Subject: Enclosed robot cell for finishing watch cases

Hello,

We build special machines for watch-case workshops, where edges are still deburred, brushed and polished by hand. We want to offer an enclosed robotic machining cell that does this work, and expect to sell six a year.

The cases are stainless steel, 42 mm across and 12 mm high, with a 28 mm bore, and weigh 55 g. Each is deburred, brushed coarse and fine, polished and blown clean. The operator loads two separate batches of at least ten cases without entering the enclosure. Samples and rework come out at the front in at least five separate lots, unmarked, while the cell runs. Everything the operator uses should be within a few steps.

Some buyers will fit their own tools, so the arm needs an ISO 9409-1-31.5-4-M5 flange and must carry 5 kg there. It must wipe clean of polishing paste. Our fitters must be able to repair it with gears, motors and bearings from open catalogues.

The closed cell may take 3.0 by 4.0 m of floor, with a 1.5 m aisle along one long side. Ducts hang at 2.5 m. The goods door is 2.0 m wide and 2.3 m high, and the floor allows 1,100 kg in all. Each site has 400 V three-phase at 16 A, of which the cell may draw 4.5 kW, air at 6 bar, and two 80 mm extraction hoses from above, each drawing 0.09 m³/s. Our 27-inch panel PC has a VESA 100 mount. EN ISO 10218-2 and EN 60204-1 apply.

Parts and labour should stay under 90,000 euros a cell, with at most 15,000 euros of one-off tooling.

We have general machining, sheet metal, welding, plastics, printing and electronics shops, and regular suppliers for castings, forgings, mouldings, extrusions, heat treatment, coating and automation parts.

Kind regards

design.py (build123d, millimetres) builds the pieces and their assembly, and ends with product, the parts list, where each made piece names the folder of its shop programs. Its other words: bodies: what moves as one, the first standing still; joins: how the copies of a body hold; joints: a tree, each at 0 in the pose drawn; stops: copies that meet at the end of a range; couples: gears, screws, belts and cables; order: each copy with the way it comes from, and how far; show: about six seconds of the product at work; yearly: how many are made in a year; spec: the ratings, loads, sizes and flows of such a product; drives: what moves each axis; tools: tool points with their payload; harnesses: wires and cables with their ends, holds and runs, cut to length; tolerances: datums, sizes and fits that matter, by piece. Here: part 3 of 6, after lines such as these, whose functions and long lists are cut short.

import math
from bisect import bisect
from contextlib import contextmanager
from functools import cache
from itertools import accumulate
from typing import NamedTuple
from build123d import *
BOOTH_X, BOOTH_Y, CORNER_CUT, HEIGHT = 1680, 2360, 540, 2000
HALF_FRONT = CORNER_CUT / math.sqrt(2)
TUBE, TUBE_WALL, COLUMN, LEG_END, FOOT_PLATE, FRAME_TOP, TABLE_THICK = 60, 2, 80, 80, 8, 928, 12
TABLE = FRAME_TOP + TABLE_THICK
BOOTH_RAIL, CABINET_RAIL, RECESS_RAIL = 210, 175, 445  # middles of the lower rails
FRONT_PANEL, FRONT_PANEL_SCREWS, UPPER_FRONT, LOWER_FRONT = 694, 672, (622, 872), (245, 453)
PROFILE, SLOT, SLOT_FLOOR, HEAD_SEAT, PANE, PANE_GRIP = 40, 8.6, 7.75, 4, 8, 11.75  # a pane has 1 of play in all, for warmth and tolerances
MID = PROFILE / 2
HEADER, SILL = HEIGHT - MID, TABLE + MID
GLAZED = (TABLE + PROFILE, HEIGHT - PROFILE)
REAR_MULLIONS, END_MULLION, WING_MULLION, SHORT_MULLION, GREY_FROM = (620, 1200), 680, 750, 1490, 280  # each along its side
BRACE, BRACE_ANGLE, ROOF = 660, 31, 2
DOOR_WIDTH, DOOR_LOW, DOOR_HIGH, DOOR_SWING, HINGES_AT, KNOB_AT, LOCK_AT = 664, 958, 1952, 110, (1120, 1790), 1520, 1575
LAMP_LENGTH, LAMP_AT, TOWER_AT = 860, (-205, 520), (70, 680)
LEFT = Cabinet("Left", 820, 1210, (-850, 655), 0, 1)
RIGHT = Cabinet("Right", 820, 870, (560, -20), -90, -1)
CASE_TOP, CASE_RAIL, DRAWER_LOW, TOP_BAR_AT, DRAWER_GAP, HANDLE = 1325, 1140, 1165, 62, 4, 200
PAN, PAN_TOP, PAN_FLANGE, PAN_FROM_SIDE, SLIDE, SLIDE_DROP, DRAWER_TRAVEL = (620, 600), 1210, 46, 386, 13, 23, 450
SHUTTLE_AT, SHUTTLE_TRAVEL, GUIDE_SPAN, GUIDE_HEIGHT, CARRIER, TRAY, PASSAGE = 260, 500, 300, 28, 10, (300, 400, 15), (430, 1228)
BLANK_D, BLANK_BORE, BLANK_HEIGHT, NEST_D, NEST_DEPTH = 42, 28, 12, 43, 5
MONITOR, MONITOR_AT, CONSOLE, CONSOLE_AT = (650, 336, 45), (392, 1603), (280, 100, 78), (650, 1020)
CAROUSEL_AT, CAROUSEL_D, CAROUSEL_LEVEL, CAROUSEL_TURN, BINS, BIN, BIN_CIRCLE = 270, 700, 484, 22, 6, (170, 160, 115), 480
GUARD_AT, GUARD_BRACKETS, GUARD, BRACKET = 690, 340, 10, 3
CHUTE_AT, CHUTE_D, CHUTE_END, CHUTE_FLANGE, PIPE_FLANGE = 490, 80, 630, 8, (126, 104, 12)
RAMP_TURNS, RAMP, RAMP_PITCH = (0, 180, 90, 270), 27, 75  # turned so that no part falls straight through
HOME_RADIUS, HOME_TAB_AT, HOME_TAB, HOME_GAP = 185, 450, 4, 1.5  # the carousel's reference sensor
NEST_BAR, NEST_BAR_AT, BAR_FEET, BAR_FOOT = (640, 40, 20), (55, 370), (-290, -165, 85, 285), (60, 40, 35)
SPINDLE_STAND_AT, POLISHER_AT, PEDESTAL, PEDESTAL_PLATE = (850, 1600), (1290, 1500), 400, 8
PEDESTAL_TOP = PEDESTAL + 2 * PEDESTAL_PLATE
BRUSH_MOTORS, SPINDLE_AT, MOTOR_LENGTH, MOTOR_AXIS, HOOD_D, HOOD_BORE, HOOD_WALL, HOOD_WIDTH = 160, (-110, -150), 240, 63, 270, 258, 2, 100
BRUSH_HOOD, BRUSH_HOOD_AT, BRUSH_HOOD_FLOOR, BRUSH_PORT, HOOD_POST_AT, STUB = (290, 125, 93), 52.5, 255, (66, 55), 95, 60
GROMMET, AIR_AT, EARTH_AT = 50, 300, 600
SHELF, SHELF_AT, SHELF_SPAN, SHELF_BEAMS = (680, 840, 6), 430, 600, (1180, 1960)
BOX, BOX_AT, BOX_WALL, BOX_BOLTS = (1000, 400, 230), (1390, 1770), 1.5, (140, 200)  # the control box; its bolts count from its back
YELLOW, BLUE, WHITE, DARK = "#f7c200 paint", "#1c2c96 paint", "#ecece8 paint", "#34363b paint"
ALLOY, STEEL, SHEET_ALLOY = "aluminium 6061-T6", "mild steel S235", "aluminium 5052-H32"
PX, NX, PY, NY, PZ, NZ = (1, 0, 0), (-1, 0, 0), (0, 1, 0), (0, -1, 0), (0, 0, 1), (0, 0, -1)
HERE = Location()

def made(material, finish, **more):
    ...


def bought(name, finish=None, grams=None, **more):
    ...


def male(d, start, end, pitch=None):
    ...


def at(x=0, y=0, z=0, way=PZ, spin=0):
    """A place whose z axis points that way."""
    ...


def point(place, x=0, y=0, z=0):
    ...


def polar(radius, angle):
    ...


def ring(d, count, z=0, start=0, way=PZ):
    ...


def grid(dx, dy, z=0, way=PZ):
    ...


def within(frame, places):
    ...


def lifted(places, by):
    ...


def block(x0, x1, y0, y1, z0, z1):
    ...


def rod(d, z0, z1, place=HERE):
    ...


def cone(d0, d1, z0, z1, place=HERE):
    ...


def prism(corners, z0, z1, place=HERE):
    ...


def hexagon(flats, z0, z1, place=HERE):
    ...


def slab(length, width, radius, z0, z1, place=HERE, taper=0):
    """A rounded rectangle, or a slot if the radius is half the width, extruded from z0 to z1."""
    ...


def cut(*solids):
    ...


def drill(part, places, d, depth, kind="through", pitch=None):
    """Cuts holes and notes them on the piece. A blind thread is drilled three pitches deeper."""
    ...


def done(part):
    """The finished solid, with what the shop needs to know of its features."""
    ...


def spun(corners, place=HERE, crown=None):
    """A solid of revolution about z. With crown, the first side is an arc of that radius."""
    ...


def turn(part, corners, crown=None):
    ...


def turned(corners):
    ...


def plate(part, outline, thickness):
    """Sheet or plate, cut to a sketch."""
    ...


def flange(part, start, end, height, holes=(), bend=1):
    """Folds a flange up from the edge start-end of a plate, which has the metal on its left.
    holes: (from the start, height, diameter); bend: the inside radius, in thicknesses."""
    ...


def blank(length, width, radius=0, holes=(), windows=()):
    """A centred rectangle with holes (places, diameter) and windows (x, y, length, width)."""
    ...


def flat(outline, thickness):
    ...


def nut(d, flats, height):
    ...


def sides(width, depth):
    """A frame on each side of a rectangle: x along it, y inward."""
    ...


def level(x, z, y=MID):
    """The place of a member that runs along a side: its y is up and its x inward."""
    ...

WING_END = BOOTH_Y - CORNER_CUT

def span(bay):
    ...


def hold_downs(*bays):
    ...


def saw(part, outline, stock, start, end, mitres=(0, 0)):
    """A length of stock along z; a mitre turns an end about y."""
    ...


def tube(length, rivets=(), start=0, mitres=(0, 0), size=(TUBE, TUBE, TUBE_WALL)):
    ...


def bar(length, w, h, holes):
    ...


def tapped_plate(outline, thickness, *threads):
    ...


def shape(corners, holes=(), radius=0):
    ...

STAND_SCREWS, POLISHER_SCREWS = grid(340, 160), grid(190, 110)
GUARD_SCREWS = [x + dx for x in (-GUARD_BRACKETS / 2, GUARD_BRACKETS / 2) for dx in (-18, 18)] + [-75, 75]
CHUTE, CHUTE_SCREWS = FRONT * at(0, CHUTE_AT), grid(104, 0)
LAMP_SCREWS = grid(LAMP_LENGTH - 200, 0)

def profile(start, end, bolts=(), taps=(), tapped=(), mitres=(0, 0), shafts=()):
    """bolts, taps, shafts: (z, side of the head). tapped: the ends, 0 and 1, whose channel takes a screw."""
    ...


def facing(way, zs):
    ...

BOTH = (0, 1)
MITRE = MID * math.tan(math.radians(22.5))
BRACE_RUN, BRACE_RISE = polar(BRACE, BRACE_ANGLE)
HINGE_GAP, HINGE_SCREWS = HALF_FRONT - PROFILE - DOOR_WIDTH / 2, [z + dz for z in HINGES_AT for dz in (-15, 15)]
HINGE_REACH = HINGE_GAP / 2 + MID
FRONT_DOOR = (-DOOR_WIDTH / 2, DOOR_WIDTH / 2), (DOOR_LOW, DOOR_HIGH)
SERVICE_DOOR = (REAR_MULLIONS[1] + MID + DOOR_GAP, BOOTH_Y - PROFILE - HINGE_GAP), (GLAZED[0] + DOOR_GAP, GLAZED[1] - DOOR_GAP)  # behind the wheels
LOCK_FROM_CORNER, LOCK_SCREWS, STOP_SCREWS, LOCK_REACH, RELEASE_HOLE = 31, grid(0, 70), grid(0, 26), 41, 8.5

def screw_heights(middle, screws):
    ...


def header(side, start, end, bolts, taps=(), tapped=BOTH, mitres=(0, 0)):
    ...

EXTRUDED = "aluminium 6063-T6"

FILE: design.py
@made(EXTRUDED, WHITE)
def make_door_header():
    return profile(MITRE - HALF_FRONT, HALF_FRONT - MITRE, facing(PY, (MID - HALF_FRONT, HALF_FRONT - MID)), mitres=(22.5, -22.5))


@made(EXTRUDED, WHITE)
def make_right_wing_header():
    return header(0, CORNER_CUT + MITRE, BOOTH_X - PROFILE, [(CORNER_CUT + MID, PY), (BOOTH_X / 2, NX)], tapped=(1,), mitres=(22.5, 0))


@made(EXTRUDED, WHITE)
def make_rear_header():
    return header(1, PROFILE, BOOTH_Y - PROFILE, facing(PY, REAR_MULLIONS), [(REAR_MULLIONS[0] + BRACE_RUN, PX)])


@made(EXTRUDED, WHITE)
def make_end_header():
    return header(2, PROFILE, BOOTH_X - PROFILE, [(END_MULLION, PY), (BOOTH_X / 2, NX)], [(END_MULLION - BRACE_RUN, PX)])


@made(EXTRUDED, WHITE)
def make_left_wing_header():
    return header(3, PROFILE, WING_END - MITRE, facing(PY, (WING_MULLION, SHORT_MULLION, WING_END - MID)), tapped=(0,), mitres=(0, -22.5))


@made(EXTRUDED, WHITE)
def make_roof_beam():
    return profile(PROFILE, BOOTH_Y - PROFILE, tapped=BOTH)


@made(EXTRUDED, WHITE)
def make_brace():
    return profile(-22, BRACE + 35, facing(NY, (0, BRACE)), mitres=(BRACE_ANGLE, BRACE_ANGLE - 90))


def inset(limits, by):
    return limits[0] + by, limits[1] - by


def hinge_stile(height):
    return profile(*height, facing(PX, inset(height, MID)), facing(NY, HINGE_SCREWS))


def lock_stile(height):
    return profile(*height, facing(NX, inset(height, MID)), [(KNOB_AT, NY), *facing(PY, screw_heights(LOCK_AT, ARMATURE_SCREWS))])


@made(EXTRUDED, WHITE)
def make_hinge_stile():
    return hinge_stile(FRONT_DOOR[1])


@made(EXTRUDED, WHITE)
def make_lock_stile():
    return lock_stile(FRONT_DOOR[1])


@made(EXTRUDED, WHITE)
def make_door_rail():
    return profile(*inset(FRONT_DOOR[0], PROFILE), tapped=BOTH)


@made(EXTRUDED, WHITE)
def make_service_hinge_stile():
    return hinge_stile(SERVICE_DOOR[1])


@made(EXTRUDED, WHITE)
def make_service_lock_stile():
    return lock_stile(SERVICE_DOOR[1])


@made(EXTRUDED, WHITE)
def make_service_door_rail():
    return profile(*inset(SERVICE_DOOR[0], PROFILE), tapped=BOTH)


@made(EXTRUDED, WHITE)
def make_end_brace():
    return profile(-22, BRACE + 35, facing(PY, (0, BRACE)), mitres=(BRACE_ANGLE, BRACE_ANGLE - 90))


HINGE = "profile hinge 40, die-cast zinc, with stop"


def hinge_leaf(part, side):
    add(block(side * 8, side * (HINGE_REACH + 10), 2, 8, -27, 27))
    drill(part, [at(side * HINGE_REACH, 2, z, NY) for z in (-15, 15)], 6.6, 6)


@bought(HINGE, WHITE, 130)
def make_post_leaf():
    stop = [point(at(spin=DOOR_SWING), x, 8)[:2] for x in (-9, -19)]
    with BuildPart() as part:
        add([rod(15, -27, 37), block(0, 9, 2, 7, -27, 27), prism([(0, 0), *stop, (14, 2), (8, 5)], 28, 37)])
        hinge_leaf(part, 1)
        cut(rod(15.4, -10.05, 10.05), rod(24, -10.05, 10.05) & block(-20, 5, -20, 20, -11, 11))
        add(rod(6, -11, 11))
    return done(part)


@bought(HINGE, WHITE, 75)
def make_door_leaf():
    with BuildPart() as part:
        add([rod(15, -10, 10), block(-9, 0, 2, 7, -10, 10)])
        hinge_leaf(part, -1)
        cut(rod(6.1, -10, 10))
    return done(part)


@bought("knob 25 mm with M6 stud", "grey plastic", 18, threads=[male(6, 0, -24)])
def make_door_knob():
    return turned([(0, 28), (25, 28, 3), (25, 17, 2), (13, 11), (16, 0), (6, 0), (6, -24, 0.5), (0, -24)])


@bought("mushroom knob 40 mm with M6 stud", "black plastic", 35, threads=[male(6, 0, -24)])
def make_hanger_knob():
    return turned([(0, 45), (40, 45, 5), (40, 27, 4), (18, 20), (20, 0), (6, 0), (6, -24, 0.5), (0, -24)])


FUNNEL, TONGUE, LOCK_GAP = 20, 20, 4  # a lock's mouth, and the tongue that enters it; the gap keeps blows off the lock


@bought("guard lock, 1000 N, locked by spring, released by 24 V 6 W, two outputs each for shut and locked, with escape button", "black plastic", 480)
def make_guard_lock():
    with BuildPart() as part:
        add([slab(66, 90, 4, 0, 36, at(25)), rod(14, 36, 46, at(25)), rod(32, 46, 54, at(25))])
        cut(block(18, 60, -50, 50, 0, 8 + LOCK_GAP), rod(FUNNEL, 0, 8 + TONGUE + LOCK_GAP, at(LOCK_REACH)))  # without its bolt
        drill(part, lifted(LOCK_SCREWS, 36), 11, 21, "flat")
        drill(part, lifted(LOCK_SCREWS, 15), 6.6, 15)
        drill(part, [at(way=NZ)], 8, 12, "tap")
    return done(part)


@bought("auxiliary release for guard lock, through a 40 mm post, for a triangular key", "zinc steel", 25, threads=[male(8, -PROFILE, -PROFILE - 10)])
def make_key_release():
    """Opens a door from outside while the power is off."""
    with BuildPart() as part:
        turn(part, [(0, 4), (16, 4, 1), (16, 0), (8, 0), (8, -PROFILE - 10, 0.8), (0, -PROFILE - 10)])
        cut(prism([polar(4.5, 120 * k) for k in range(3)], 1, 4))
    return done(part)


DOOR_STOP, STOP_SEAT = "door stop for 40 mm profile, with rubber buffer 20x8", 9


@bought(DOOR_STOP, "aluminium", 95)
def make_door_stop():
    with BuildPart() as part:
        add(slab(66, 50, 4, 0, 16, at(21)))
        cut(block(9, 60, -30, 30, 0, 8), rod(8, 8, 16, at(LOCK_REACH)))
        drill(part, lifted(STOP_SCREWS, 16), 11, 16 - STOP_SEAT, "flat")
        drill(part, lifted(STOP_SCREWS, STOP_SEAT), 6.6, STOP_SEAT)
    return done(part)


@bought(DOOR_STOP, "black rubber", 3, material="rubber NBR")
def make_stop_buffer():
    with BuildPart() as part:
        add([cone(16, 20, 0, 8, at(LOCK_REACH)), rod(8.4, 8, 16, at(LOCK_REACH))])
    return done(part)


DRAWER_LOCK_SCREWS = grid(30, 0)


@bought("end-mounted guard lock, 650 N, locked by 24 V 6 W, with 30 N latch, two outputs each for shut and locked", "black anodised aluminium", 420)
def make_drawer_lock():
    with BuildPart() as part:
        add(slab(50, 40, 2, 0, 80))
        cut(rod(FUNNEL, -TONGUE, 0, at(25, 0, PAN[0] / 2 + SLIDE - ARMATURE_AT, PX)))  # without its bolt
        drill(part, [place * at(way=NZ) for place in DRAWER_LOCK_SCREWS], 5, 10, "tap")
    return done(part)


ARMATURE_SCREWS = grid(0, 40, 4)


@bought("coded actuator with tongue for guard lock", "zinc steel", 105)
def make_lock_armature():
    tip = 8 + TONGUE
    with BuildPart() as part:
        add([slab(30, 60, 3, 0, 8), spun([(0, tip), (10, tip, 2), (10, tip - 5), (7, tip - 5), (7, 8), (0, 8)])])
        drill(part, lifted(ARMATURE_SCREWS, 4), 11, 4, "flat")
        drill(part, ARMATURE_SCREWS, 6.6, 4)
    return done(part)


@bought("LED machine tube light 24 V 24 W, 860 mm, with two tapped feet and a socket", "white plastic", 900)
def make_lamp():
    with BuildPart() as part:
        add(rod(44, -LAMP_LENGTH / 2, LAMP_LENGTH / 2, at(z=-62, way=PX)))
        add([slab(20, 30, 3, -60, 0, place) for place in LAMP_SCREWS])
        drill(part, LAMP_SCREWS, 6, 16, "tap")
    return done(part)


PANEL_THREAD = male(22, 0, -12, 1)


@bought("signal tower 24 V 3 W, 40 mm, single-hole mounting, M12", "#3f6b66 plastic", 260, threads=[PANEL_THREAD])
def make_signal_tower():
    return turned([(0, 270), (40, 270, 3), (40, 120), (25, 110), (25, 30), (50, 22), (50, 0), (22, 0), (22, -12), (0, -12)])


@bought("ring nut M22x1", "black plastic", 2, threads=[{**male(22, 0, 5, 1), "male": False}])
def make_ring_nut():
    return nut(22, 27, 5)


# ---------------------------------------------------------------- panes
UPPER_LIGHT, LOWER_LIGHT = (CASE_TOP, GLAZED[1]), (GLAZED[0], CASE_TOP - PROFILE)
RIGHT_WING, LEFT_WING = (CORNER_CUT + PROFILE, BOOTH_X - PROFILE), (WING_MULLION + MID, WING_END - PROFILE)
JOINER_WEB = 2
LIGHTS = {  # side of the booth, clear width, clear height
    "Right lower pane": (0, RIGHT_WING, LOWER_LIGHT),
    "Left lower pane": (3, LEFT_WING, LOWER_LIGHT),
    "Right wing pane": (0, RIGHT_WING, UPPER_LIGHT),
    "Corner pane": (1, (PROFILE, GREY_FROM - PANE_GRIP - JOINER_WEB / 2), GLAZED),
    "Service panel": (1, (GREY_FROM + PANE_GRIP + JOINER_WEB / 2, REAR_MULLIONS[0] - MID), GLAZED),
    "Rear pane": (1, (REAR_MULLIONS[0] + MID, REAR_MULLIONS[1] - MID), GLAZED),
    "Narrow end pane": (2, (PROFILE, END_MULLION - MID), GLAZED),
    "Wide end pane": (2, (END_MULLION + MID, BOOTH_X - PROFILE), GLAZED),
    "Far wing pane": (3, (PROFILE, WING_MULLION - MID), GLAZED),
    "Middle wing pane": (3, (LEFT_WING[0], SHORT_MULLION - MID), UPPER_LIGHT),
    "Near wing pane": (3, (SHORT_MULLION + MID, LEFT_WING[1]), UPPER_LIGHT),
}


def pane(width, height, passage=None):
    """It reaches into the slots all round its opening. passage: where a shuttle runs through a notch in its top."""
    x, y = span(width) / 2 + PANE_GRIP, span(height) / 2 + PANE_GRIP
    with BuildSketch() as outline:
        Rectangle(2 * x, 2 * y)
        if passage:
            with Locations((passage - sum(width) / 2, y)):
                RectangleRounded(PASSAGE[0], 2 * (height[1] + PANE_GRIP - PASSAGE[1]), 8, mode=Mode.SUBTRACT)
    return flat(outline.sketch, PANE)


@made("PC", "clear")
def make_right_wing_pane():
    return pane(*LIGHTS["Right wing pane"][1:])


@made("PC", "clear")
def make_corner_pane():
    return pane(*LIGHTS["Corner pane"][1:])


@made("PC", "clear")
def make_rear_pane():
    return pane(*LIGHTS["Rear pane"][1:])


@made("PC", "clear")
def make_narrow_end_pane():
    return pane(*LIGHTS["Narrow end pane"][1:])


@made("PC", "clear")
def make_wide_end_pane():
    return pane(*LIGHTS["Wide end pane"][1:])


@made("PC", "clear")
def make_far_wing_pane():
    return pane(*LIGHTS["Far wing pane"][1:])


@made("PC", "clear")
def make_middle_wing_pane():
    return pane(*LIGHTS["Middle wing pane"][1:])


@made("PC", "clear")
def make_near_wing_pane():
    return pane(*LIGHTS["Near wing pane"][1:])


@made("PC", "clear")
def make_right_lower_pane():
    return pane(RIGHT_WING, LOWER_LIGHT, RIGHT.along_wing(SHUTTLE_AT))


@made("PC", "clear")
def make_left_lower_pane():
    return pane(LEFT_WING, LOWER_LIGHT, LEFT.along_wing(SHUTTLE_AT))


@made("PC", "clear")
def make_door_pane():
    return pane(*(inset(limits, PROFILE) for limits in FRONT_DOOR))


@made("PC", "#50535e plastic")
def make_service_panel():
    return pane(*LIGHTS["Service panel"][1:])


@made("PC", "#c9c9cc plastic")
def make_splash_panel():
    return pane(*(inset(limits, PROFILE) for limits in SERVICE_DOOR))


@bought("polycarbonate H-profile for 8 mm sheet, 980 mm", "clear", 230, material="PC")
def make_pane_joiner():
    with BuildPart() as part:
        add(block(-MID, MID, -PANE / 2 - 2.5, PANE / 2 + 2.5, *GLAZED))
        cut(*(block(side * JOINER_WEB / 2, side * MID, -PANE / 2, PANE / 2, *GLAZED) for side in (-1, 1)))
    return done(part)


def glazing_clip(width, height, depth):
    """Its tongue is pushed in between a pane and the slot's lip, takes up the play, and catches behind the lip."""
    play = (SLOT - PANE) / 2
    tongue = [(0, 0), (0, -9), (-play, -9), (-play - 0.7, -3), (-play, -3), (-play, 0)]
    with BuildPart() as part:
        add([slab(width, height, 3, 0, depth, at(0, height / 2)), prism(tongue, 3 - width / 2, width / 2 - 3, at(way=PX))])
    return done(part)


@bought("glazing clip 16 for 8 mm slot", "#d9dadc rubber", 1.5, material="rubber EPDM")
def make_panel_clip():
    return glazing_clip(16, 14, 6)


@bought("glazing clip 32 for 8 mm slot", "black rubber", 11, material="rubber EPDM")
def make_pane_clip():
    return glazing_clip(32, 25, 12)


@bought("snap-in buffer 30x14 for 8 mm slot", "black rubber", 11, material="rubber EPDM")
def make_lid_buffer():
    return turned([(0, 14), (26, 14, 2), (30, 0), (SLOT, 0), (SLOT, -3), (SLOT + 1.4, -3), (SLOT - 2, -7), (0, -7)])


# ---------------------------------------------------------------- cabinets' cases, drawers and shuttles
def inside(length):
    return PROFILE, length - PROFILE


def drawer_light(cabinet):
    return 2 * PROFILE + DRAWER_GAP, cabinet.width - 2 * PROFILE - DRAWER_GAP


def pan_place(cabinet):
    return at(cabinet.width - PAN_FROM_SIDE if cabinet.inward > 0 else PAN_FROM_SIDE, PROFILE + PAN[1] / 2)


def cabinet_screws(cabinet):
    return [side * at(x, MID) for side, length in zip(sides(cabinet.width, cabinet.depth), (cabinet.width, cabinet.depth) * 2) for x in hold_downs((TUBE, length - TUBE))]


def deck_port(cabinet):
    return pan_place(cabinet) * at(cabinet.inward * 60, -170)


def deck_post(cabinet):
    return pan_place(cabinet) * at(cabinet.inward * 60, -40)


DRAWER_HEIGHT = (DRAWER_LOW + PROFILE, CASE_TOP - PROFILE)
APRON = (GLAZED[0], CASE_RAIL - MID)
RUNNER, RUNNER_BEND, RUNNER_FRONT, RUNNER_BACK, RUNNER_FOOT, RUNNER_HOLE = 5, 1.5, 298, 370, 55, 32
RUNNER_HEIGHT = PAN_TOP - TABLE
RUNNER_SCREWS = grid(PAN[0] + 2 * (SLIDE + RUNNER - RUNNER_HOLE), 560)
SLIDE_SCREWS, PAN_SCREWS = (-230, 0, 230), (-220, 220)
DRAWER_LOCK, ARMATURE_AT = (PAN[1] / 2 + 33 + LOCK_GAP, -25), 273  # from the pan's middle and top


def deck(cabinet):
    with BuildPart() as part:
        plate(part, shape([(0, 0), (cabinet.width, 0), (cabinet.width, cabinet.depth), (0, cabinet.depth)], [([deck_port(cabinet)], GROMMET)]), TABLE_THICK)
        drill(part, lifted(cabinet_screws(cabinet), TABLE_THICK), 6.6, TABLE_THICK)
        drill(part, lifted(within(pan_place(cabinet), RUNNER_SCREWS), TABLE_THICK), 6, TABLE_THICK, "tap")
        drill(part, lifted([deck_post(cabinet)], TABLE_THICK), 3, 8, "blind tap")
    return done(part)


def case_sill(length, tapped=BOTH, taps=()):
    return profile(*inside(length), facing(PY, hold_downs((TUBE, length - TUBE))), taps, tapped)


def case_side_rail(cabinet, outward):
    cover = cabinet.links * (outward[0] != cabinet.inward)
    return profile(0, cabinet.depth - PROFILE, [(MID, PY), (TOP_BAR_AT, outward)], facing(PY, cover), (1,))


LINK_D, GAP_COVER, GAP_TONGUE = 20, 4, 15.5
RISER_AT = 560  # the monitor's cables rise here, behind the shuttle's way


def gap_strip(cabinet, tongue=0):
    """Stands in a post's slot and keeps hands out of the gap that the shuttle crosses. The tongue reaches on to the booth's pane."""
    back, edge, (low, high) = SLOT_FLOOR - MID, cabinet.gap - 0.5, LOWER_LIGHT
    step = [(edge, low + 1), (edge + tongue, low + 1)] * bool(tongue)
    with BuildSketch() as outline:
        Polygon((back, TABLE), (edge, TABLE), *step, (edge + tongue, high - 0.5), (back, high - 0.5), align=None)
        if tongue:
            with Locations((edge, low - 7)):
                RectangleRounded(16, 16, 6, mode=Mode.SUBTRACT)  # clears the sill's edge
    return flat(outline.sketch, PANE)


def gap_cover(cabinet):
    """Closes that gap from above; x = 0 is the cabinet's side."""
    edge = cabinet.gap - 1
    with BuildSketch() as outline:
        with Locations(((edge - PROFILE) / 2, 0)):
            Rectangle(edge + PROFILE, cabinet.depth)
        if cabinet is LEFT:
            with Locations((edge, RISER_AT - cabinet.depth / 2)):
                RectangleRounded(2 * edge, 30, 8, mode=Mode.SUBTRACT)
    with BuildPart() as part:
        plate(part, outline.sketch, GAP_COVER)
        drill(part, gap_cover_screws(cabinet), 8, GAP_COVER)
    return done(part)


def gap_cover_screws(cabinet):
    return [at(-MID, y - cabinet.depth / 2, GAP_COVER) for y in cabinet.links]


@made("PC", "clear")
def make_left_gap_strip():
    return gap_strip(LEFT, GAP_TONGUE)


@made("PC", "clear")
def make_right_gap_strip():
    return gap_strip(RIGHT)


@made("PC", "clear")
def make_right_rear_gap_strip():
    return gap_strip(RIGHT, GAP_TONGUE)


@made("PC", "clear")
def make_left_gap_cover():
    return gap_cover(LEFT)


@made("PC", "clear")
def make_right_gap_cover():
    return gap_cover(RIGHT)


def link_spacer(cabinet):
    return turned([(7, cabinet.gap), (LINK_D, cabinet.gap, 0.5), (LINK_D, 0, 0.5), (7, 0)])


@made(ALLOY, "aluminium")
def make_left_link_spacer():
    return link_spacer(LEFT)


@made(ALLOY, "aluminium")
def make_right_link_spacer():
    return link_spacer(RIGHT)


def handle_rail(cabinet):
    middle = pan_place(cabinet).position.X
    return profile(*drawer_light(cabinet), taps=facing(NX, [(cabinet.width + side * HANDLE) / 2 for side in (-1, 1)]) + facing(PX, [middle + x for x in PAN_SCREWS]), tapped=BOTH)


CONSOLE_SCREWS, POLE_SCREWS = (-100, 100), (-60, 60)


@made(EXTRUDED, WHITE)
def make_case_front_post():
    return profile(TABLE, CASE_TOP - PROFILE, facing(NX, (SILL, CASE_RAIL)), tapped=(1,))


@made(EXTRUDED, WHITE)
def make_case_rear_post():
    return profile(TABLE, CASE_TOP - PROFILE, [(SILL, NX)], tapped=(1,))


@made(EXTRUDED, WHITE)
def make_drawer_stile():
    return profile(DRAWER_LOW, CASE_TOP, facing(NX, (DRAWER_LOW + MID, CASE_TOP - MID)))


@made(EXTRUDED, WHITE)
def make_console_sill():
    return case_sill(LEFT.width, taps=facing(NX, [CONSOLE_AT[0] + x for x in CONSOLE_SCREWS]))


@made(EXTRUDED, WHITE)
def make_monitor_bar():
    return profile(*inside(LEFT.width), taps=facing(PY, [MONITOR_AT[0] + x for x in POLE_SCREWS]), tapped=BOTH)


@made(EXTRUDED, WHITE)
def make_left_case_sill():
    return case_sill(LEFT.width)


@made(EXTRUDED, WHITE)
def make_left_side_sill():
    return case_sill(LEFT.depth, (), facing(NX, LEFT.links))


@made(EXTRUDED, WHITE)
def make_left_case_rail():
    return profile(*inside(LEFT.width), tapped=BOTH)


@made(EXTRUDED, WHITE)
def make_left_first_top_rail():
    return case_side_rail(LEFT, PX)


@made(EXTRUDED, WHITE)
def make_left_second_top_rail():
    return case_side_rail(LEFT, NX)


@made(EXTRUDED, WHITE)
def make_left_drawer_rail():
    return profile(*drawer_light(LEFT), tapped=BOTH)


@made(EXTRUDED, WHITE)
def make_left_handle_rail():
    return handle_rail(LEFT)


@made("PVC", "#2238b0 plastic")
def make_left_apron():
    return pane(inside(LEFT.width), APRON)


@made("PVC", "#2238b0 plastic")
def make_left_drawer_front():
    return pane(drawer_light(LEFT), DRAWER_HEIGHT)


@made("PVC", "#2238b0 plastic")
def make_left_case_side():
    return pane(inside(LEFT.depth), LOWER_LIGHT)


@made("PVC", "#2238b0 plastic")
def make_left_case_back():
    return pane(inside(LEFT.width), LOWER_LIGHT)


@made("PVC", "#d8d6dc plastic")
def make_left_case_top():
    return pane(inside(LEFT.width), (TOP_BAR_AT + MID, LEFT.depth - PROFILE))


@made("phenolic laminate", "#b4b4b0 plastic")
def make_left_deck():
    return deck(LEFT)


@made(EXTRUDED, WHITE)
def make_right_case_sill():
    return case_sill(RIGHT.width)


@made(EXTRUDED, WHITE)
def make_right_side_sill():
    return case_sill(RIGHT.depth, (), facing(NX, RIGHT.links))


@made(EXTRUDED, WHITE)
def make_right_case_rail():
    return profile(*inside(RIGHT.width), tapped=BOTH)


@made(EXTRUDED, WHITE)
def make_right_first_top_rail():
    return case_side_rail(RIGHT, PX)


@made(EXTRUDED, WHITE)
def make_right_second_top_rail():
    return case_side_rail(RIGHT, NX)


@made(EXTRUDED, WHITE)
def make_right_drawer_rail():
    return profile(*drawer_light(RIGHT), tapped=BOTH)


@made(EXTRUDED, WHITE)
def make_right_handle_rail():
    return handle_rail(RIGHT)


@made("PVC", "#2238b0 plastic")
def make_right_apron():
    return pane(inside(RIGHT.width), APRON)


@made("PVC", "#2238b0 plastic")
def make_right_drawer_front():
    return pane(drawer_light(RIGHT), DRAWER_HEIGHT)


@made("PVC", "#2238b0 plastic")
def make_right_case_side():
    return pane(inside(RIGHT.depth), LOWER_LIGHT)


@made("PVC", "#2238b0 plastic")
def make_right_case_back():
    return pane(inside(RIGHT.width), LOWER_LIGHT)

@made("PVC", "#d8d6dc plastic")
def make_right_case_top():
    return pane(inside(RIGHT.width), (TOP_BAR_AT + MID, RIGHT.depth - PROFILE))


@made("phenolic laminate", "#b4b4b0 plastic")
def make_right_deck():
    return deck(RIGHT)


def runner(side):
    """Stands on the deck and carries a drawer slide; y = 0 is the pan's top."""
    low, (start, end) = (1 + RUNNER_BEND) * RUNNER - RUNNER_HEIGHT, sorted((side * RUNNER_FRONT, -side * RUNNER_BACK))
    lock = within(at(-side * DRAWER_LOCK[0], DRAWER_LOCK[1]), DRAWER_LOCK_SCREWS)  # wide holes: the lock is set against its armature
    with BuildPart() as part:
        plate(part, shape([(start, low), (end, low), (end, 0), (start, 0)], [([at(x, -SLIDE_DROP) for x in SLIDE_SCREWS], 4.5), (lock, 6.6)]), RUNNER)
        flange(part, (start, low), (end, low), RUNNER_FOOT, [(place.position.Y - start, RUNNER_HOLE, 6.6) for place in RUNNER_SCREWS[:2]], RUNNER_BEND)
    return done(part)


@made(SHEET_ALLOY, "aluminium")
def make_left_runner():
    return runner(-1)


@made(SHEET_ALLOY, "aluminium")
def make_right_runner():
    return runner(1)


SHUTTLE_Y = SHUTTLE_AT - PROFILE - PAN[1] / 2
GUIDE_SCREWS, CYLINDER_SCREWS, CYLINDER_PORT, PAN_POST = [at(x) for x in range(-270, 271, 60)], grid(400, 0), 288, (140, 170)
BED, BED_SEAT, BED_SCREWS, GUIDE_WIDTH, CYLINDER_GROOVE = (610, 330, 8), 6, grid(560, 200), 15, 36
BED_HOLES = [line * place for line in grid(0, GUIDE_SPAN) for place in GUIDE_SCREWS] + CYLINDER_SCREWS


@made(ALLOY, "aluminium")
def make_shuttle_bed():
    """Both rails lie against a shoulder, on seats that are milled in one set-up."""
    length, width, thick = BED
    openings = [([at(side * CYLINDER_PORT) for side in (-1, 0, 1)], 24), (grid(120, 160) + grid(360, 160), 90)]
    with BuildPart() as part:
        plate(part, blank(length, width, 8, openings), thick)
        cut(block(-length, length, -CYLINDER_GROOVE / 2, CYLINDER_GROOVE / 2, BED_SEAT, thick))
        cut(*(block(-length, length, side * (GUIDE_SPAN - GUIDE_WIDTH) / 2, side * width, BED_SEAT, thick) for side in (-1, 1)))
        drill(part, lifted(BED_HOLES, thick), 5.5, thick)
        drill(part, lifted(BED_SCREWS, thick), 6, thick, "tap")
    return done(part)


@made("galvanised steel DX51D", "zinc steel")
def make_drawer_pan():
    """Lies with its flanges down."""
    x, y, line = PAN[0] / 2 - 4, PAN[1] / 2 - 4, at(0, -SHUTTLE_Y)
    with BuildPart() as part:
        plate(part, blank(2 * x, 2 * y, 0, [(within(line, BED_HOLES), 12), (within(line, BED_SCREWS), 6.6), (within(at(0, -PAN_POST[1]), grid(2 * PAN_POST[0], 0)), 3.4)], [(side * CYLINDER_PORT, -SHUTTLE_Y, 16, 28) for side in (-1, 0, 1)]), 2)
        for side in (-1, 1):
            flange(part, (side * x, side * (3 - y)), (side * x, side * (y - 3)), PAN_FLANGE, [(y - 3 + u, SLIDE_DROP, 4.5) for u in SLIDE_SCREWS])
        flange(part, (x - 3, y), (3 - x, y), PAN_FLANGE, [(x - 3 + u, PAN_TOP - DRAWER_LOW - MID, 6.6) for u in PAN_SCREWS])
        flange(part, (3 - x, -y), (x - 3, -y), PAN_FLANGE, [(x - 3 + side * ARMATURE_AT + place.position.Y, -DRAWER_LOCK[1], 6.6) for side in (-1, 1) for place in ARMATURE_SCREWS])
    return done(part)


@bought("bridge handle, polyamide, 200 mm between holes", "black plastic", 110)
def make_handle():
    with BuildPart() as part:
        with BuildSketch(Plane.XZ):
            RectangleRounded(HANDLE + 26, 90, 14)
            RectangleRounded(HANDLE - 26, 62, 10, mode=Mode.SUBTRACT)
            Rectangle(2 * HANDLE, 50, align=(Align.CENTER, Align.MAX), mode=Mode.SUBTRACT)
        extrude(amount=12, both=True)
        drill(part, grid(HANDLE, 0, 45), 11, 35, "flat")
        drill(part, grid(HANDLE, 0, 10), 6.6, 10)
    return done(part)


DRAWER_SLIDE = "ball bearing drawer slide 600 mm, 450 mm travel, 50 kg, with rubber end buffer"
SLIDE_BUFFER = (4 - PAN[1] / 2, 24 - PAN[1] / 2)  # the drawer shuts on these, clear of its lock


@bought(DRAWER_SLIDE, "zinc steel", 620)
def make_slide_channel():
    half, (end, tail) = PAN[1] / 2, SLIDE_BUFFER
    with BuildPart() as part:
        add(block(-half, half, -20, 20, 0, SLIDE - 1))
        cut(block(end, half, -15.05, 15.05, 4.95, 10.05), block(end, half, -11.05, 11.05, 10, SLIDE))
        cut(block(end, tail + 20 + DRAWER_TRAVEL, -17.5, 17.5, 4.95, 10.05))
        drill(part, [at(x, way=NZ) for x in SLIDE_SCREWS], 4, 4.95, "tap")
    return done(part)


@bought(DRAWER_SLIDE, "black rubber", 4, material="rubber NBR")
def make_slide_buffer():
    with BuildPart() as part:
        add(block(*SLIDE_BUFFER, -17.7, 17.7, 4.95, 10.05))
    return done(part)


@bought(DRAWER_SLIDE, "zinc steel", 480)
def make_slide_bar():
    half, tail = PAN[1] / 2, SLIDE_BUFFER[1]
    with BuildPart() as part:
        add([block(tail, half, -15, 15, 5, 10), block(tail, half, -11, 11, 10, SLIDE), block(tail, tail + 20, -17, 17, 5, 10)])
        cut(block(-half, half, -5, 5, 5, 6))
        drill(part, [at(x, 0, SLIDE) for x in SLIDE_SCREWS], 4, 7, "tap")
    return done(part)


GUIDE = "ball rail guide size 15, 600 mm, tapped from below, with carriage"
BLOCK_SCREWS, DRIVE_PIN = grid(26, 26), 10


def guide_rail(play):
    return block(-300, 300, -GUIDE_WIDTH / 2 - play, GUIDE_WIDTH / 2 + play, 0, 15 + play) - [block(-300, 300, side * (5.5 + play), side * 9, 6 + play, 10 - play) for side in (-1, 1)]


@bought(GUIDE, "steel", 870)
def make_guide_rail():
    with BuildPart() as part:
        add(guide_rail(0))
        drill(part, [place * at(way=NZ) for place in GUIDE_SCREWS], 5, 10, "tap")
    return done(part)


@bought(GUIDE, "steel", 180)
def make_guide_block():
    with BuildPart() as part:
        add(slab(60, 34, 2, 4.3, GUIDE_HEIGHT))
        cut(guide_rail(0.03))
        drill(part, lifted(BLOCK_SCREWS, GUIDE_HEIGHT), 4, 8, "tap")
    return done(part)


CYLINDER = "rodless air cylinder, bore 18, stroke 500, 6 bar, with cushions, throttles, two end sensors and floating drive pin"


@bought(CYLINDER, "aluminium", 620)
def make_shuttle_cylinder():
    end = SHUTTLE_TRAVEL / 2 + 25
    with BuildPart() as part:
        add([block(-end, end, -16, 16, 0, 20.9), *(block(side * end, side * (end + 28), -17, 17, 0, 26) for side in (-1, 1))])
        add([slab(10, 20, 3, -16 - BED_SEAT, 0, place) for place in grid(2 * CYLINDER_PORT, 0)])  # elbow fittings
        add(rod(8, -5 - BED_SEAT, 0))  # the sensors' socket
        cut(block(-end, end, -12.55, 12.55, 8.45, 18.55), block(-end, end, -2.05, 2.05, 18, 21))
        drill(part, [place * at(way=NZ) for place in CYLINDER_SCREWS], 5, 7.5, "tap")
    return done(part)


@bought(CYLINDER, "aluminium", 65)
def make_shuttle_piston():
    with BuildPart() as part:
        add([block(-25, 25, -12.5, 12.5, 8.5, 18.5), block(-10, 10, -2, 2, 18, 22), block(-25, 25, -15, 15, 21, GUIDE_HEIGHT - 2), slab(DRIVE_PIN, DRIVE_PIN, 0.5, GUIDE_HEIGHT - 2, GUIDE_HEIGHT + CARRIER - 1)])
    return done(part)


CARRIAGE = at(-SHUTTLE_TRAVEL / 2)
CARRIER_SCREWS = within(CARRIAGE, [line * place for line in grid(0, GUIDE_SPAN) for place in BLOCK_SCREWS])
DRIVE_SLOT = (24, DRIVE_PIN + 0.1)  # the piston's pin floats in it sideways and in height
TRAY_PLACE, TRAY_PINS = at(TRAY[0] / 2), grid(0, TRAY[1] - 40)
PIN_SLOT = (9, 5.1)  # the second pin stands in a slot, so the tray may grow
NESTS = [at(x, y) for x in (90, 0, -90) for y in (-135, -45, 45, 135)]


@made(ALLOY, "aluminium")
def make_tray_carrier():
    with BuildPart() as part:
        plate(part, blank(590, TRAY[1] - 10, 10, [([at(-100)], 170), ([TRAY_PLACE], 240)]), CARRIER)
        cut(slab(*DRIVE_SLOT, DRIVE_SLOT[1] / 2, 0, CARRIER, CARRIAGE * at(spin=90)))
        drill(part, lifted(CARRIER_SCREWS, CARRIER), 4.5, CARRIER)
        drill(part, lifted(within(TRAY_PLACE, TRAY_PINS), CARRIER), 4.97, CARRIER, "ream")
    return done(part)


@made("acetal (POM)", "black plastic")
def make_tray():
    with BuildPart() as part:
        plate(part, blank(*TRAY[:2], 12), TRAY[2])
        cut(*(rod(NEST_D, TRAY[2] - NEST_DEPTH, TRAY[2], place) for place in NESTS))
        drill(part, lifted(TRAY_PINS[:1], TRAY[2]), PIN_SLOT[1], TRAY[2], "ream")
        cut(slab(*PIN_SLOT, PIN_SLOT[1] / 2, 0, TRAY[2], TRAY_PINS[1] * at(spin=90)))
    return done(part)


@bought("watch case blank 42 mm", "stainless steel", 55, prop=True)
def make_case_blank():
    return turned([(BLANK_BORE, BLANK_HEIGHT, 0.5), (BLANK_D, BLANK_HEIGHT, 2), (BLANK_D, 0, 1), (BLANK_BORE, 0, 0.5)])


# ---------------------------------------------------------------- operator's things
BUTTONS = [at(x) for x in (-95, -30, 15, 95)]


@made("steel DC01", BLUE)
def make_console():
    """Lies with its flanges down."""
    x, y = CONSOLE[0] / 2 - 4, CONSOLE[1] / 2 - 4
    with BuildPart() as part:
        plate(part, blank(2 * x, 2 * y, 0, [(BUTTONS, 22.5)]), 2)
        flange(part, (1 - x, -y), (x - 1, -y), CONSOLE[2], [(x - 1 + u, CONSOLE_AT[1] - SILL, 6.6) for u in CONSOLE_SCREWS])
        flange(part, (x - 1, y), (1 - x, y), CONSOLE[2])
        for side in (-1, 1):
            flange(part, (side * x, side * (1 - y)), (side * x, side * (y - 1)), CONSOLE[2])
    return done(part)


def pilot_device(head):
    return turned([*head, (29, 0), (22, 0), (22, -12), (20, -12), (20, -32), (0, -32)])


@bought("emergency stop button 22 mm, 2 NC contacts, 24 V 2 A", "#d8401c plastic", 60, threads=[PANEL_THREAD])
def make_stop_button():
    return pilot_device([(0, 38), (40, 36, 4), (40, 24), (22, 20), (22, 10), (29, 10)])


@bought("push button 22 mm, 1 NO contact, 24 V 2 A", "white plastic", 30, threads=[PANEL_THREAD])
def make_push_button():
    return pilot_device([(0, 12), (23, 12, 1), (23, 10), (29, 10, 1)])


@bought("key selector switch 22 mm, 1 NO and 1 NC contact, 24 V 2 A", "black plastic", 35, threads=[PANEL_THREAD])
def make_selector():
    with BuildPart() as part:
        add([pilot_device([(0, 10), (29, 10, 1)]), slab(24, 7, 2, 10, 24)])
    return done(part)


VESA = grid(100, 100)  # VESA 100


def screen_field(under_bezel, top):
    x, y = MONITOR[0] / 2 + under_bezel, MONITOR[1] / 2 + under_bezel
    return block(20 - x, x - 20, 22 - y, y - 16, MONITOR[2] - 5, top)


@bought("panel PC 27 inch with touch screen, 24 V 60 W, VESA 100", "black plastic", 6500)
def make_monitor():
    with BuildPart() as part:
        add([slab(*MONITOR[:2], 8, 22, MONITOR[2]), slab(MONITOR[0] - 120, MONITOR[1] - 70, 20, 0, 22)])
        cut(screen_field(0, MONITOR[2]), screen_field(6, MONITOR[2] - 2))
        drill(part, [place * at(way=NZ) for place in VESA], 4, 10, "tap")
    return done(part)


@bought("panel PC 27 inch with touch screen, 24 V 60 W, VESA 100", "#dcebfa plastic", 1300)
def make_screen():
    with BuildPart() as part:
        add(screen_field(6, MONITOR[2] - 2))
    return done(part)


@bought("wireless keyboard", "#3a4252 plastic", 450)
def make_keyboard():
    with BuildPart() as part:
        add(slab(290, 120, 8, 0, 14))
        add([block(-135, 135, y - 8, y + 8, 14, 18) for y in range(-40, 41, 20)])  # rows of keys
    return done(part)


@bought("teach pendant with stop button and enabling switch, 24 V 8 W", "dark grey plastic", 1200)
def make_pendant():
    with BuildPart() as part:
        add([slab(150, 230, 25, 0, 42, taper=6), rod(24, 42, 56, at(-35, 80)), rod(38, 56, 70, at(-35, 80))])
        cut(slab(110, 100, 3, 40, 42, at(0, -5)))
    return done(part)


@made(STEEL, DARK)
def make_monitor_foot():
    return flat(Pos(0, 22) * blank(160, 80, 8, [([at(x, -22) for x in POLE_SCREWS], 6.6)]), 6)


@made(STEEL, DARK)
def make_monitor_pole():
    return tube(MONITOR_AT[1] + 30 - CASE_TOP - 6, size=(40, 40, 2))


@made(STEEL, DARK)
def make_monitor_plate():
    return flat(blank(124, 124, 8, [(VESA, 4.5)]), 4)


# ---------------------------------------------------------------- carousel
GEAR_MOTOR = "closed-loop stepper gear motor 86 mm with encoder, driver and reference input, 24 V 36 W, 2.2 Nm, planetary 5:1, with output flange"  # it stalls at 65 N on a bin's inner wall
GEAR_MOTOR_HEIGHT = CAROUSEL_LEVEL - BOOTH_RAIL - TUBE / 2 - FOOT_PLATE
CAROUSEL_SCREWS, BIN_PLACES = ring(80, 4, start=45), ring(BIN_CIRCLE, BINS)
BIN_FOOT, BIN_FLOOR, HOME_FLAG = (BIN[0] - 40, BIN[1] - 40), 2.5, at(*polar(HOME_RADIUS, 180 / BINS))


@bought(GEAR_MOTOR, "black paint", 4200)
def make_carousel_motor():
    top = GEAR_MOTOR_HEIGHT - 14
    with BuildPart() as part:
        turn(part, [(50.1, top), (110, top, 2), (110, top - 80), (86, top - 90), (86, 0), (0, 0), (0, top - 30.05), (60.1, top - 30.05), (60.1, top - 19.95), (50.1, top - 19.95)])
        add([slab(124, 124, 10, 0, 10), block(30, 52, -16, 16, 40, 72)])
        drill(part, grid(100, 100, 10), 9, 10)
    return done(part)


@bought(GEAR_MOTOR, "steel", 1200)
def make_carousel_hub():
    with BuildPart() as part:
        turn(part, [(0, 4), (30, 4, 1), (30, 0), (100, 0), (100, -12), (50, -12), (50, -34), (60, -34), (60, -44), (0, -44)])
        drill(part, CAROUSEL_SCREWS, 6, 12, "tap")
    return done(part)


@made(SHEET_ALLOY, BLUE)
def make_carousel_plate():
    with BuildSketch() as outline:
        Circle(CAROUSEL_D / 2)
        Circle(15.2, mode=Mode.SUBTRACT)
        with Locations(*CAROUSEL_SCREWS):
            Circle(3.3, mode=Mode.SUBTRACT)
        with Locations(*BIN_PLACES):
            RectangleRounded(BIN_FOOT[0] + 1, BIN_FOOT[1] + 1, 6, mode=Mode.SUBTRACT)
    return tapped_plate(outline.sketch, 6, ([HOME_FLAG], 6))


@bought("inductive sensor M8x1, 3 mm range, 24 V 0.01 A, with lead", "nickel", 15, threads=[male(8, 0, -40, 1)])
def make_home_sensor():
    """Finds a screw's head under the carousel's plate after each stop."""
    return turned([(0, 0), (8, 0, 0.5), (8, -40), (6, -40), (6, -45), (0, -45)])


def storage_bin():
    length, width, height = BIN
    with BuildPart() as part:
        add([slab(length - 12, width - 12, 8, 0, height, taper=-2), slab(length, width, 14, height - 6, height), slab(*BIN_FOOT, 6, -5, 0)])
        cut(slab(length - 17, width - 17, 6, BIN_FLOOR, height + 1, taper=-2))
    return done(part)


@made("foam", "black rubber")
def make_bin_mat():
    return flat(blank(BIN[0] - 16, BIN[1] - 16, 7), 6)


@bought("stacking box 170x160x115, PP, blue", "#2428c0 plastic", 260, material="PP")
def make_blue_bin():
    return storage_bin()


@bought("stacking box 170x160x115, PP, red", "#cc2436 plastic", 260, material="PP")
def make_red_bin():
    return storage_bin()


def guard_bracket(length, screws):
    """An angle; y = 0 is the underside of its foot."""
    fold = (-length / 2, 2 * BRACKET), (length / 2, 2 * BRACKET)
    with BuildPart() as part:
        plate(part, shape([*fold, (length / 2, 32), (-length / 2, 32)], [([at(x, 20) for x in screws], 4.5)]), BRACKET)
        flange(part, *fold, 32, [(length / 2 + x, 20, 4.5) for x in screws])
    return done(part)


@made("stainless steel 304", "stainless steel")
def make_guard_bracket():
    return guard_bracket(62, (-18, 18))


@made("steel DC01", DARK)
def make_guard_angle():
    return guard_bracket(190, (-75, 75))


@made("PC", "clear")
def make_carousel_guard():
    half = FRONT_PANEL / 2 - 20
    return tapped_plate(shape([(-half, -1), (-half, -40), (90 - half, -100), (half - 90, -100), (half, -40), (half, -1)], radius=4), GUARD, ([at(x, -20) for x in GUARD_SCREWS], 4))


def pipe(start, end):
    with BuildSketch() as outline:
        Circle(CHUTE_D / 2)
        Circle(CHUTE_D / 2 - 2, mode=Mode.SUBTRACT)
    with BuildPart() as part:
        saw(part, outline.sketch, {"type": "tube", "d": CHUTE_D, "wall": 2}, start, end)
    return done(part)


@made("PVC", "grey plastic")
def make_chute():
    """Of plastic, so that a polished part meets no steel."""
    return pipe(CHUTE_END - TABLE, CHUTE_FLANGE)


@made("ASA", "black plastic")
def make_chute_ramp():
    """A part slides from ramp to ramp, and falls no more than their pitch between them."""
    wall, toe = CHUTE_D / 2 - 2, 2
    with BuildPart() as part:
        add(rod(2 * wall - 0.1, 0, RAMP + toe))
        add(prism([(wall, 0), (wall, RAMP + toe), (wall - RAMP, toe), (wall - RAMP, 0)], -wall, wall, at(way=NY)), mode=Mode.INTERSECT)
    return done(part)


@made("stainless steel 304", "stainless steel")
def make_extraction_stub():
    return pipe(0, STUB)  # takes an 80 mm dust hose


@made("stainless steel 304", "stainless steel")
def make_stub_flange():
    return flat(blank(*PIPE_FLANGE, [([HERE], CHUTE_D - 4), (CHUTE_SCREWS, 6.6)]), 2)


@made("PVC", "grey plastic")
def make_chute_flange():
    with BuildPart() as part:
        plate(part, blank(*PIPE_FLANGE, [([HERE], CHUTE_D + 0.2)]), CHUTE_FLANGE)
        drill(part, lifted(CHUTE_SCREWS, CHUTE_FLANGE), 6.6, CHUTE_FLANGE)
    return done(part)


# ---------------------------------------------------------------- fixtures and process units
REGRIP_AT, NOZZLE_AT = (-60, 20), 200


@made(ALLOY, "aluminium")
def make_nest_bar():
    return bar(*NEST_BAR, [(BAR_FEET, 6.6, "through"), (REGRIP_AT, 6, "tap"), ([NOZZLE_AT], 10, "tap")])


@made(ALLOY, "black anodised aluminium")
def make_bar_foot():
    return bar(*BAR_FOOT, [([0], 6.6, "through")])


@made("acetal (POM)", "white plastic")
def make_regrip_nest():
    return turned([(BLANK_D + 0.2, 22, 1), (55, 22, 1), (55, 0, 1), (6.6, 0), (6.6, 8), (24, 8), (24, 22 - NEST_DEPTH), (BLANK_D + 0.2, 22 - NEST_DEPTH)])


@bought("air nozzle M10 with 4 mm push-in fitting", "brass", 45, threads=[male(10, 0, -12)])
def make_air_nozzle():
    with BuildPart() as part:
        turn(part, [(0, 20), (2, 20), (2, 45), (5, 45), (12, 22), (10, 22), (10, -12, 0.8), (0, -12)])
        add(hexagon(17, 0, 22))
        cut(rod(2, 10, 45), rod(2.5, -1, 9, at(z=11, way=PY)))
    return done(part)


BRUSH_MOTOR = "three-phase brushing motor 400 V 0.37 kW, 2800 rpm, flange foot, M16 arbor"
POLISHING_MOTOR = "three-phase polishing motor 400 V 0.55 kW, 2800 rpm, foot mounted, M16 arbor"
SPINDLE = "milling spindle motor 400 V 0.8 kW, 24000 rpm, with ER11 collet for 6 mm"
MOTOR_SCREWS, SPINDLE_SCREWS, MOTOR_FEET = grid(106, 106), grid(68, 68), grid(120, 138)


def motor_case(part, d, length, journal):
    turn(part, [(journal + 0.1, length), (d / 2, length), (d - 6, length - 12, 3), (d - 6, 0, 3), (0, 0), (0, 39.95), (d / 2 + 0.4, 39.95), (d / 2 + 0.4, length - 39.95), (journal + 0.1, length - 39.95)])
    add([place * block(d / 2 - 4, d / 2 + 1, -1.5, 1.5, 35, length - 30) for place in (at(spin=15 + 30 * k) for k in range(12))])


def arbor(width):
    """A motor's rotor, with its collar and thread for a wheel of that width."""
    seat = WHEEL_AT
    return turned([(0, seat + width + 26), (16, seat + width + 26, 1), (16, seat), (50, seat), (50, seat - 6), (20, seat - 8), (20, MOTOR_LENGTH - 40), (56, MOTOR_LENGTH - 40), (56, 40), (0, 40)])


WHEEL_AT, WHEEL_WIDTH, BURR_AT = MOTOR_LENGTH + 35, 36, 162
ARBOR_THREAD = male(16, WHEEL_AT + WHEEL_WIDTH, WHEEL_AT + WHEEL_WIDTH + 26)


@bought(BRUSH_MOTOR, "#3c42b0 paint", 4400)
def make_brush_motor():
    with BuildPart() as part:
        motor_case(part, 112, MOTOR_LENGTH, 20)
        add([slab(130, 130, 10, 0, 10), block(-30, 30, 45, 80, 60, 130)])
        drill(part, lifted(MOTOR_SCREWS, 10), 9, 10)
    return done(part)


@bought(BRUSH_MOTOR, "steel", 2400, threads=[ARBOR_THREAD])
def make_brush_arbor():
    return arbor(WHEEL_WIDTH)


@bought(POLISHING_MOTOR, "black paint", 5200)
def make_polishing_motor():
    with BuildPart() as part:
        motor_case(part, 112, MOTOR_LENGTH, 20)
        add([block(MOTOR_AXIS - 12, MOTOR_AXIS, -80, 80, MOTOR_LENGTH / 2 - 75, MOTOR_LENGTH / 2 + 75), block(-30, 30, 45, 80, 85, 155)])
        drill(part, within(at(MOTOR_AXIS - 12, 0, MOTOR_LENGTH / 2, NX), MOTOR_FEET), 9, 12)
    return done(part)


@bought(POLISHING_MOTOR, "steel", 2600, threads=[ARBOR_THREAD])
def make_polishing_arbor():
    return arbor(WHEEL_WIDTH)


@bought(SPINDLE, "black paint", 1700)
def make_spindle():
    with BuildPart() as part:
        motor_case(part, 68, 160, 14)
        add([slab(86, 86, 8, 0, 10), block(-44, -25, -15, 15, 30, 60)])
        drill(part, lifted(SPINDLE_SCREWS, 10), 6.6, 10)
    return done(part)


@bought(SPINDLE, "steel", 600)
def make_spindle_shaft():
    return turned([(0, BURR_AT), (5.98, BURR_AT), (5.98, 184), (19, 184, 2), (19, 170), (14, 170), (14, 120), (34, 120), (34, 40), (0, 40)])


@bought("HSS deburring cutter, 6 mm shank", "steel", 10)
def make_burr():
    return turned([(0, 50), (1, 50), (6, 41), (6, 0, 0.4), (0, 0)])


HOOD_TURN, HOOD_STUB_AT = 135, 122
HOOD_PORT = at(spin=180 - HOOD_TURN) * at(0, 0, HOOD_WIDTH / 2, PX)  # points up


@made("steel DC01", DARK)
def make_hood():
    """Half a drum, open toward the arm. The dust stub's hole is cut before it is rolled."""
    drum = rod(HOOD_BORE - 0.2, 0, HOOD_WIDTH, at(spin=180)).faces().filter_by(GeomType.CYLINDER)[0]
    port = Solid.thicken((drum & rod(CHUTE_D, 0, HOOD_D, HOOD_PORT)).faces()[0], HOOD_WALL + 0.2)
    with BuildPart() as part:
        with BuildSketch():
            Circle(HOOD_BORE / 2 + HOOD_WALL)
            Circle(HOOD_BORE / 2, mode=Mode.SUBTRACT)
            Rectangle(HOOD_D, HOOD_D, align=(Align.MIN, Align.CENTER), mode=Mode.INTERSECT)
        extrude(amount=HOOD_WIDTH)
        cut(port)
    return done(part)


@made(STEEL, DARK)
def make_hood_stub():
    return pipe(0, STUB)


HOOD_SCREWS, HOOD_CAP = within(at(0, HOOD_POST_AT + 40), grid(36, 0)), 8


@made("steel DC01", DARK)
def make_brush_hood():
    """Closes round the back half of both brushes; 0.09 m3/s draws about 3 m/s at their fronts. Lies with its flanges down."""
    x, y = BRUSH_HOOD[0] / 2 - 2 * HOOD_WALL, BRUSH_HOOD[1] / 2
    back = 2 * HOOD_WALL - y
    with BuildPart() as part:
        plate(part, shape([(-x, back), (x, back), (x, y), (-x, y)], [([at(BRUSH_PORT[0], BRUSH_HOOD_AT - BRUSH_PORT[1])], CHUTE_D - 4)]), HOOD_WALL)
        for start, end in (((1 - x, back), (x - 1, back)), ((x, back + 1), (x, y)), ((-x, y), (-x, back + 1))):
            flange(part, start, end, BRUSH_HOOD[2])
    return done(part)


@made("steel DC01", DARK)
def make_brush_hood_floor():
    """Slides off the arbors backward, for a change of brushes."""
    with BuildSketch() as outline:
        with Locations((0, BRUSH_HOOD_AT)):
            RectangleRounded(*BRUSH_HOOD[:2], 2)
        with Locations((0, HOOD_POST_AT + 25)):
            RectangleRounded(60, 60, 6)
        with Locations(*within(at(0, -MID), grid(BRUSH_MOTORS, 0))):
            SlotCenterToCenter(PROFILE, 26, rotation=90, mode=Mode.SUBTRACT)
        with Locations(*HOOD_SCREWS):
            Circle(3.3, mode=Mode.SUBTRACT)
    return flat(outline.sketch, HOOD_WALL)


@made(STEEL, BLUE)
def make_hood_post():
    return tube(BRUSH_HOOD_FLOOR - HOOD_CAP, size=(40, 40, 2))


@made(STEEL, BLUE)
def make_hood_post_cap():
    return tapped_plate(Pos(0, HOOD_POST_AT + 15) * blank(60, 80, 6), HOOD_CAP, (HOOD_SCREWS, 6))


HOSE_CUFF, HOSE_TOP = 40, HEIGHT - 20
HOSE_FEET = {"Brush": TABLE + PEDESTAL_TOP + BRUSH_HOOD_FLOOR + HOOD_WALL + BRUSH_HOOD[2] + 20, "Polisher": TABLE + PEDESTAL_TOP + MOTOR_AXIS + HOOD_STUB_AT + 20}


def dust_hose(foot):
    bore, outer = CHUTE_D - 0.4, CHUTE_D + 4
    ribs = [corner for z in range(HOSE_TOP - HOSE_CUFF, foot + HOSE_CUFF + 8, -20) for corner in ((outer, z), (outer + 4, z - 4), (outer, z - 8))]  # its spiral as rings
    return turned([(bore, HOSE_TOP), (outer, HOSE_TOP), *ribs, (outer, foot), (bore, foot)])


@bought("antistatic spiral dust hose 80 mm, 0.25 m", "grey rubber", 170, material="rubber CR")
def make_brush_hose():
    return dust_hose(HOSE_FEET["Brush"])


@bought("antistatic spiral dust hose 80 mm, 0.42 m", "grey rubber", 280, material="rubber CR")
def make_polisher_hose():
    return dust_hose(HOSE_FEET["Polisher"])


@bought("worm-drive hose clip 70-90 mm, DIN 3017", "stainless steel", 30)
def make_hose_clip():
    bore = CHUTE_D + 3.8
    with BuildPart() as part:
        turn(part, [(bore, 12), (bore + 1.6, 12), (bore + 1.6, 0), (bore, 0)])
        add(slab(10, 24, 2, 0, 12, at(bore / 2 + 5.4)))
    return done(part)


@made(STEEL, DARK)
def make_hood_side():
    with BuildSketch() as outline:
        Circle(HOOD_D / 2)
        Circle(28, mode=Mode.SUBTRACT)
    return flat(outline.sketch, 3)


@made("stainless steel 304", "stainless steel")
def make_wheel_flange():
    with BuildSketch() as outline:
        Circle(25)
        Circle(8.25, mode=Mode.SUBTRACT)
    return flat(outline.sketch, 4)


@bought("abrasive nylon wheel brush 100x36, bore 16", "black plastic", 280)
def make_brush():
    return turned([(16.2, WHEEL_WIDTH), (100, WHEEL_WIDTH, 3), (100, 0, 3), (16.2, 0)])


@bought("polishing wheel 230x36, bore 16", "#2c2630 plastic", 900)
def make_polishing_wheel():
    return turned([(16.2, WHEEL_WIDTH), (230, WHEEL_WIDTH, 5), (230, 0, 5), (16.2, 0)])


@made(STEEL, BLUE)
def make_spindle_stand():
    return tube(PEDESTAL, size=(300, 200, 5))


@made(STEEL, BLUE)
def make_spindle_stand_foot():
    return flat(blank(370, 230, 10, [(STAND_SCREWS, 9)], [(0, 0, 250, 150)]), PEDESTAL_PLATE)


@made(STEEL, BLUE)
def make_spindle_stand_top():
    return tapped_plate(Pos(0, -45) * blank(330, 320, 10), PEDESTAL_PLATE, ([motor * place for motor in grid(BRUSH_MOTORS, 0) for place in MOTOR_SCREWS], 8), (within(at(*SPINDLE_AT), SPINDLE_SCREWS), 6))


@made(STEEL, DARK)
def make_polisher_stand():
    return tube(PEDESTAL, size=(150, 100, 4))


@made(STEEL, DARK)
def make_polisher_foot():
    return flat(blank(220, 140, 10, [(POLISHER_SCREWS, 9)], [(0, 0, 110, 60)]), PEDESTAL_PLATE)


@made(STEEL, DARK)
def make_polisher_top():
    return tapped_plate(blank(MOTOR_LENGTH + 10, 170, 10), PEDESTAL_PLATE, (MOTOR_FEET, 8))


# ---------------------------------------------------------------- controls under the table
SHELF_PLACE, SHELF_SCREWS = at(SHELF_AT, sum(SHELF_BEAMS) / 2, BOOTH_RAIL + TUBE / 2), grid(SHELF_SPAN, span(SHELF_BEAMS))
CONTROLLER_PLACE, CONTROLLER, CONTROLLER_SCREWS = at(0, 200), (520, 260, 200), grid(544, 200)
VALVES_PLACE, VALVE_SCREWS = at(-70, -240), grid(180, 0)
EARTH_PLACE, EARTH_BAR, EARTH_BAR_SCREWS = at(-230, -90), (140, 12, 12), grid(124, 0)
SHELF_VENTS = [(0, 200, 440, 160), (190, -180, 220, 300)]
SWITCH_PLACE, SWITCH_SCREWS = at(BOOTH_X, BOOTH_Y - 21, 760, PX, -90), grid(0, 150)  # on the aisle side
BOX_PLACE = level(BOX_AT[0], BOOTH_RAIL + TUBE / 2, BOX_AT[1])  # upright, facing the rear bay: y is up, and z runs from its back to its cover
BOX_SCREWS = [at(y - BOX_AT[1], BOX_WALL, z, PY) for y in (POLISHER_AT[1], SHELF_BEAMS[1]) for z in BOX_BOLTS]
BOX_RIM = 16
COVER_SCREWS = [at(x * (BOX[0] - BOX_RIM) / 6, y, BOX[2]) for x in (-3, -1, 1, 3) for y in inset((0, BOX[1]), BOX_RIM / 2)]
DIN_PLACE, DIN_LENGTH, DIN_SCREWS = at(0, BOX[1] / 2, 12), 960, [at(x) for x in (-470, -52, 470)]
DEVICES = {  # along the rail, wide, high
    "Spindle drive": (-420, 80, 170), "Standstill monitor": (-280, 90, 115), "Motor starter": (-135, 135, 100), "Contactor": (0, 72, 100),
    "Breaker block": (105, 72, 80), "Power supply": (190, 70, 125), "Safety controller": (345, 220, 100)}
DEVICE_DEPTH, GLAND = 120, 22
SIGNALS = {"torque off": 6.8, "robot network": 5.5, "valves": 5.9, "carousel": 6.2, "Right lock": 6.3, "Right sensors": 3.4, "door lock": 6.3, "lamp": 5, "tower": 4.8,
           "Left lock": 6.3, "Left sensors": 3.4, "buttons": 7.3, "screen": 5.6, "network": 5.5, "service lock": 6.3}
ENTRIES = {  # each cable drops straight from its terminals through a gland of its own: device, along it, from the rail, diameter
    "mains": ("Breaker block", -12, 30, 10.6), "controller feed": ("Breaker block", 16, 62, 8.8), "earth": ("Breaker block", -24, 62, 4.8), "spindle": ("Spindle drive", 0, 60, 6.9),
    **{name: ("Motor starter", 45 * k, 50, 6.9) for k, name in enumerate(("coarse", "fine", "polisher"), -1)},
    **{name: ("Safety controller", 44 * (k // 3 - 2), 25 + 30 * (k % 3), d) for k, (name, d) in enumerate(SIGNALS.items())}}


def gland_place(name):
    device, x, depth, _ = ENTRIES[name]
    return DIN_PLACE * at(DEVICES[device][0] + x, -BOX[1] / 2, depth, NY)


@made(SHEET_ALLOY, "aluminium")
def make_control_shelf():
    return tapped_plate(blank(*SHELF[:2], 10, [(SHELF_SCREWS, 6.6)], SHELF_VENTS), SHELF[2], ([*within(CONTROLLER_PLACE, CONTROLLER_SCREWS), *within(VALVES_PLACE, VALVE_SCREWS), *within(EARTH_PLACE, EARTH_BAR_SCREWS)], 6))
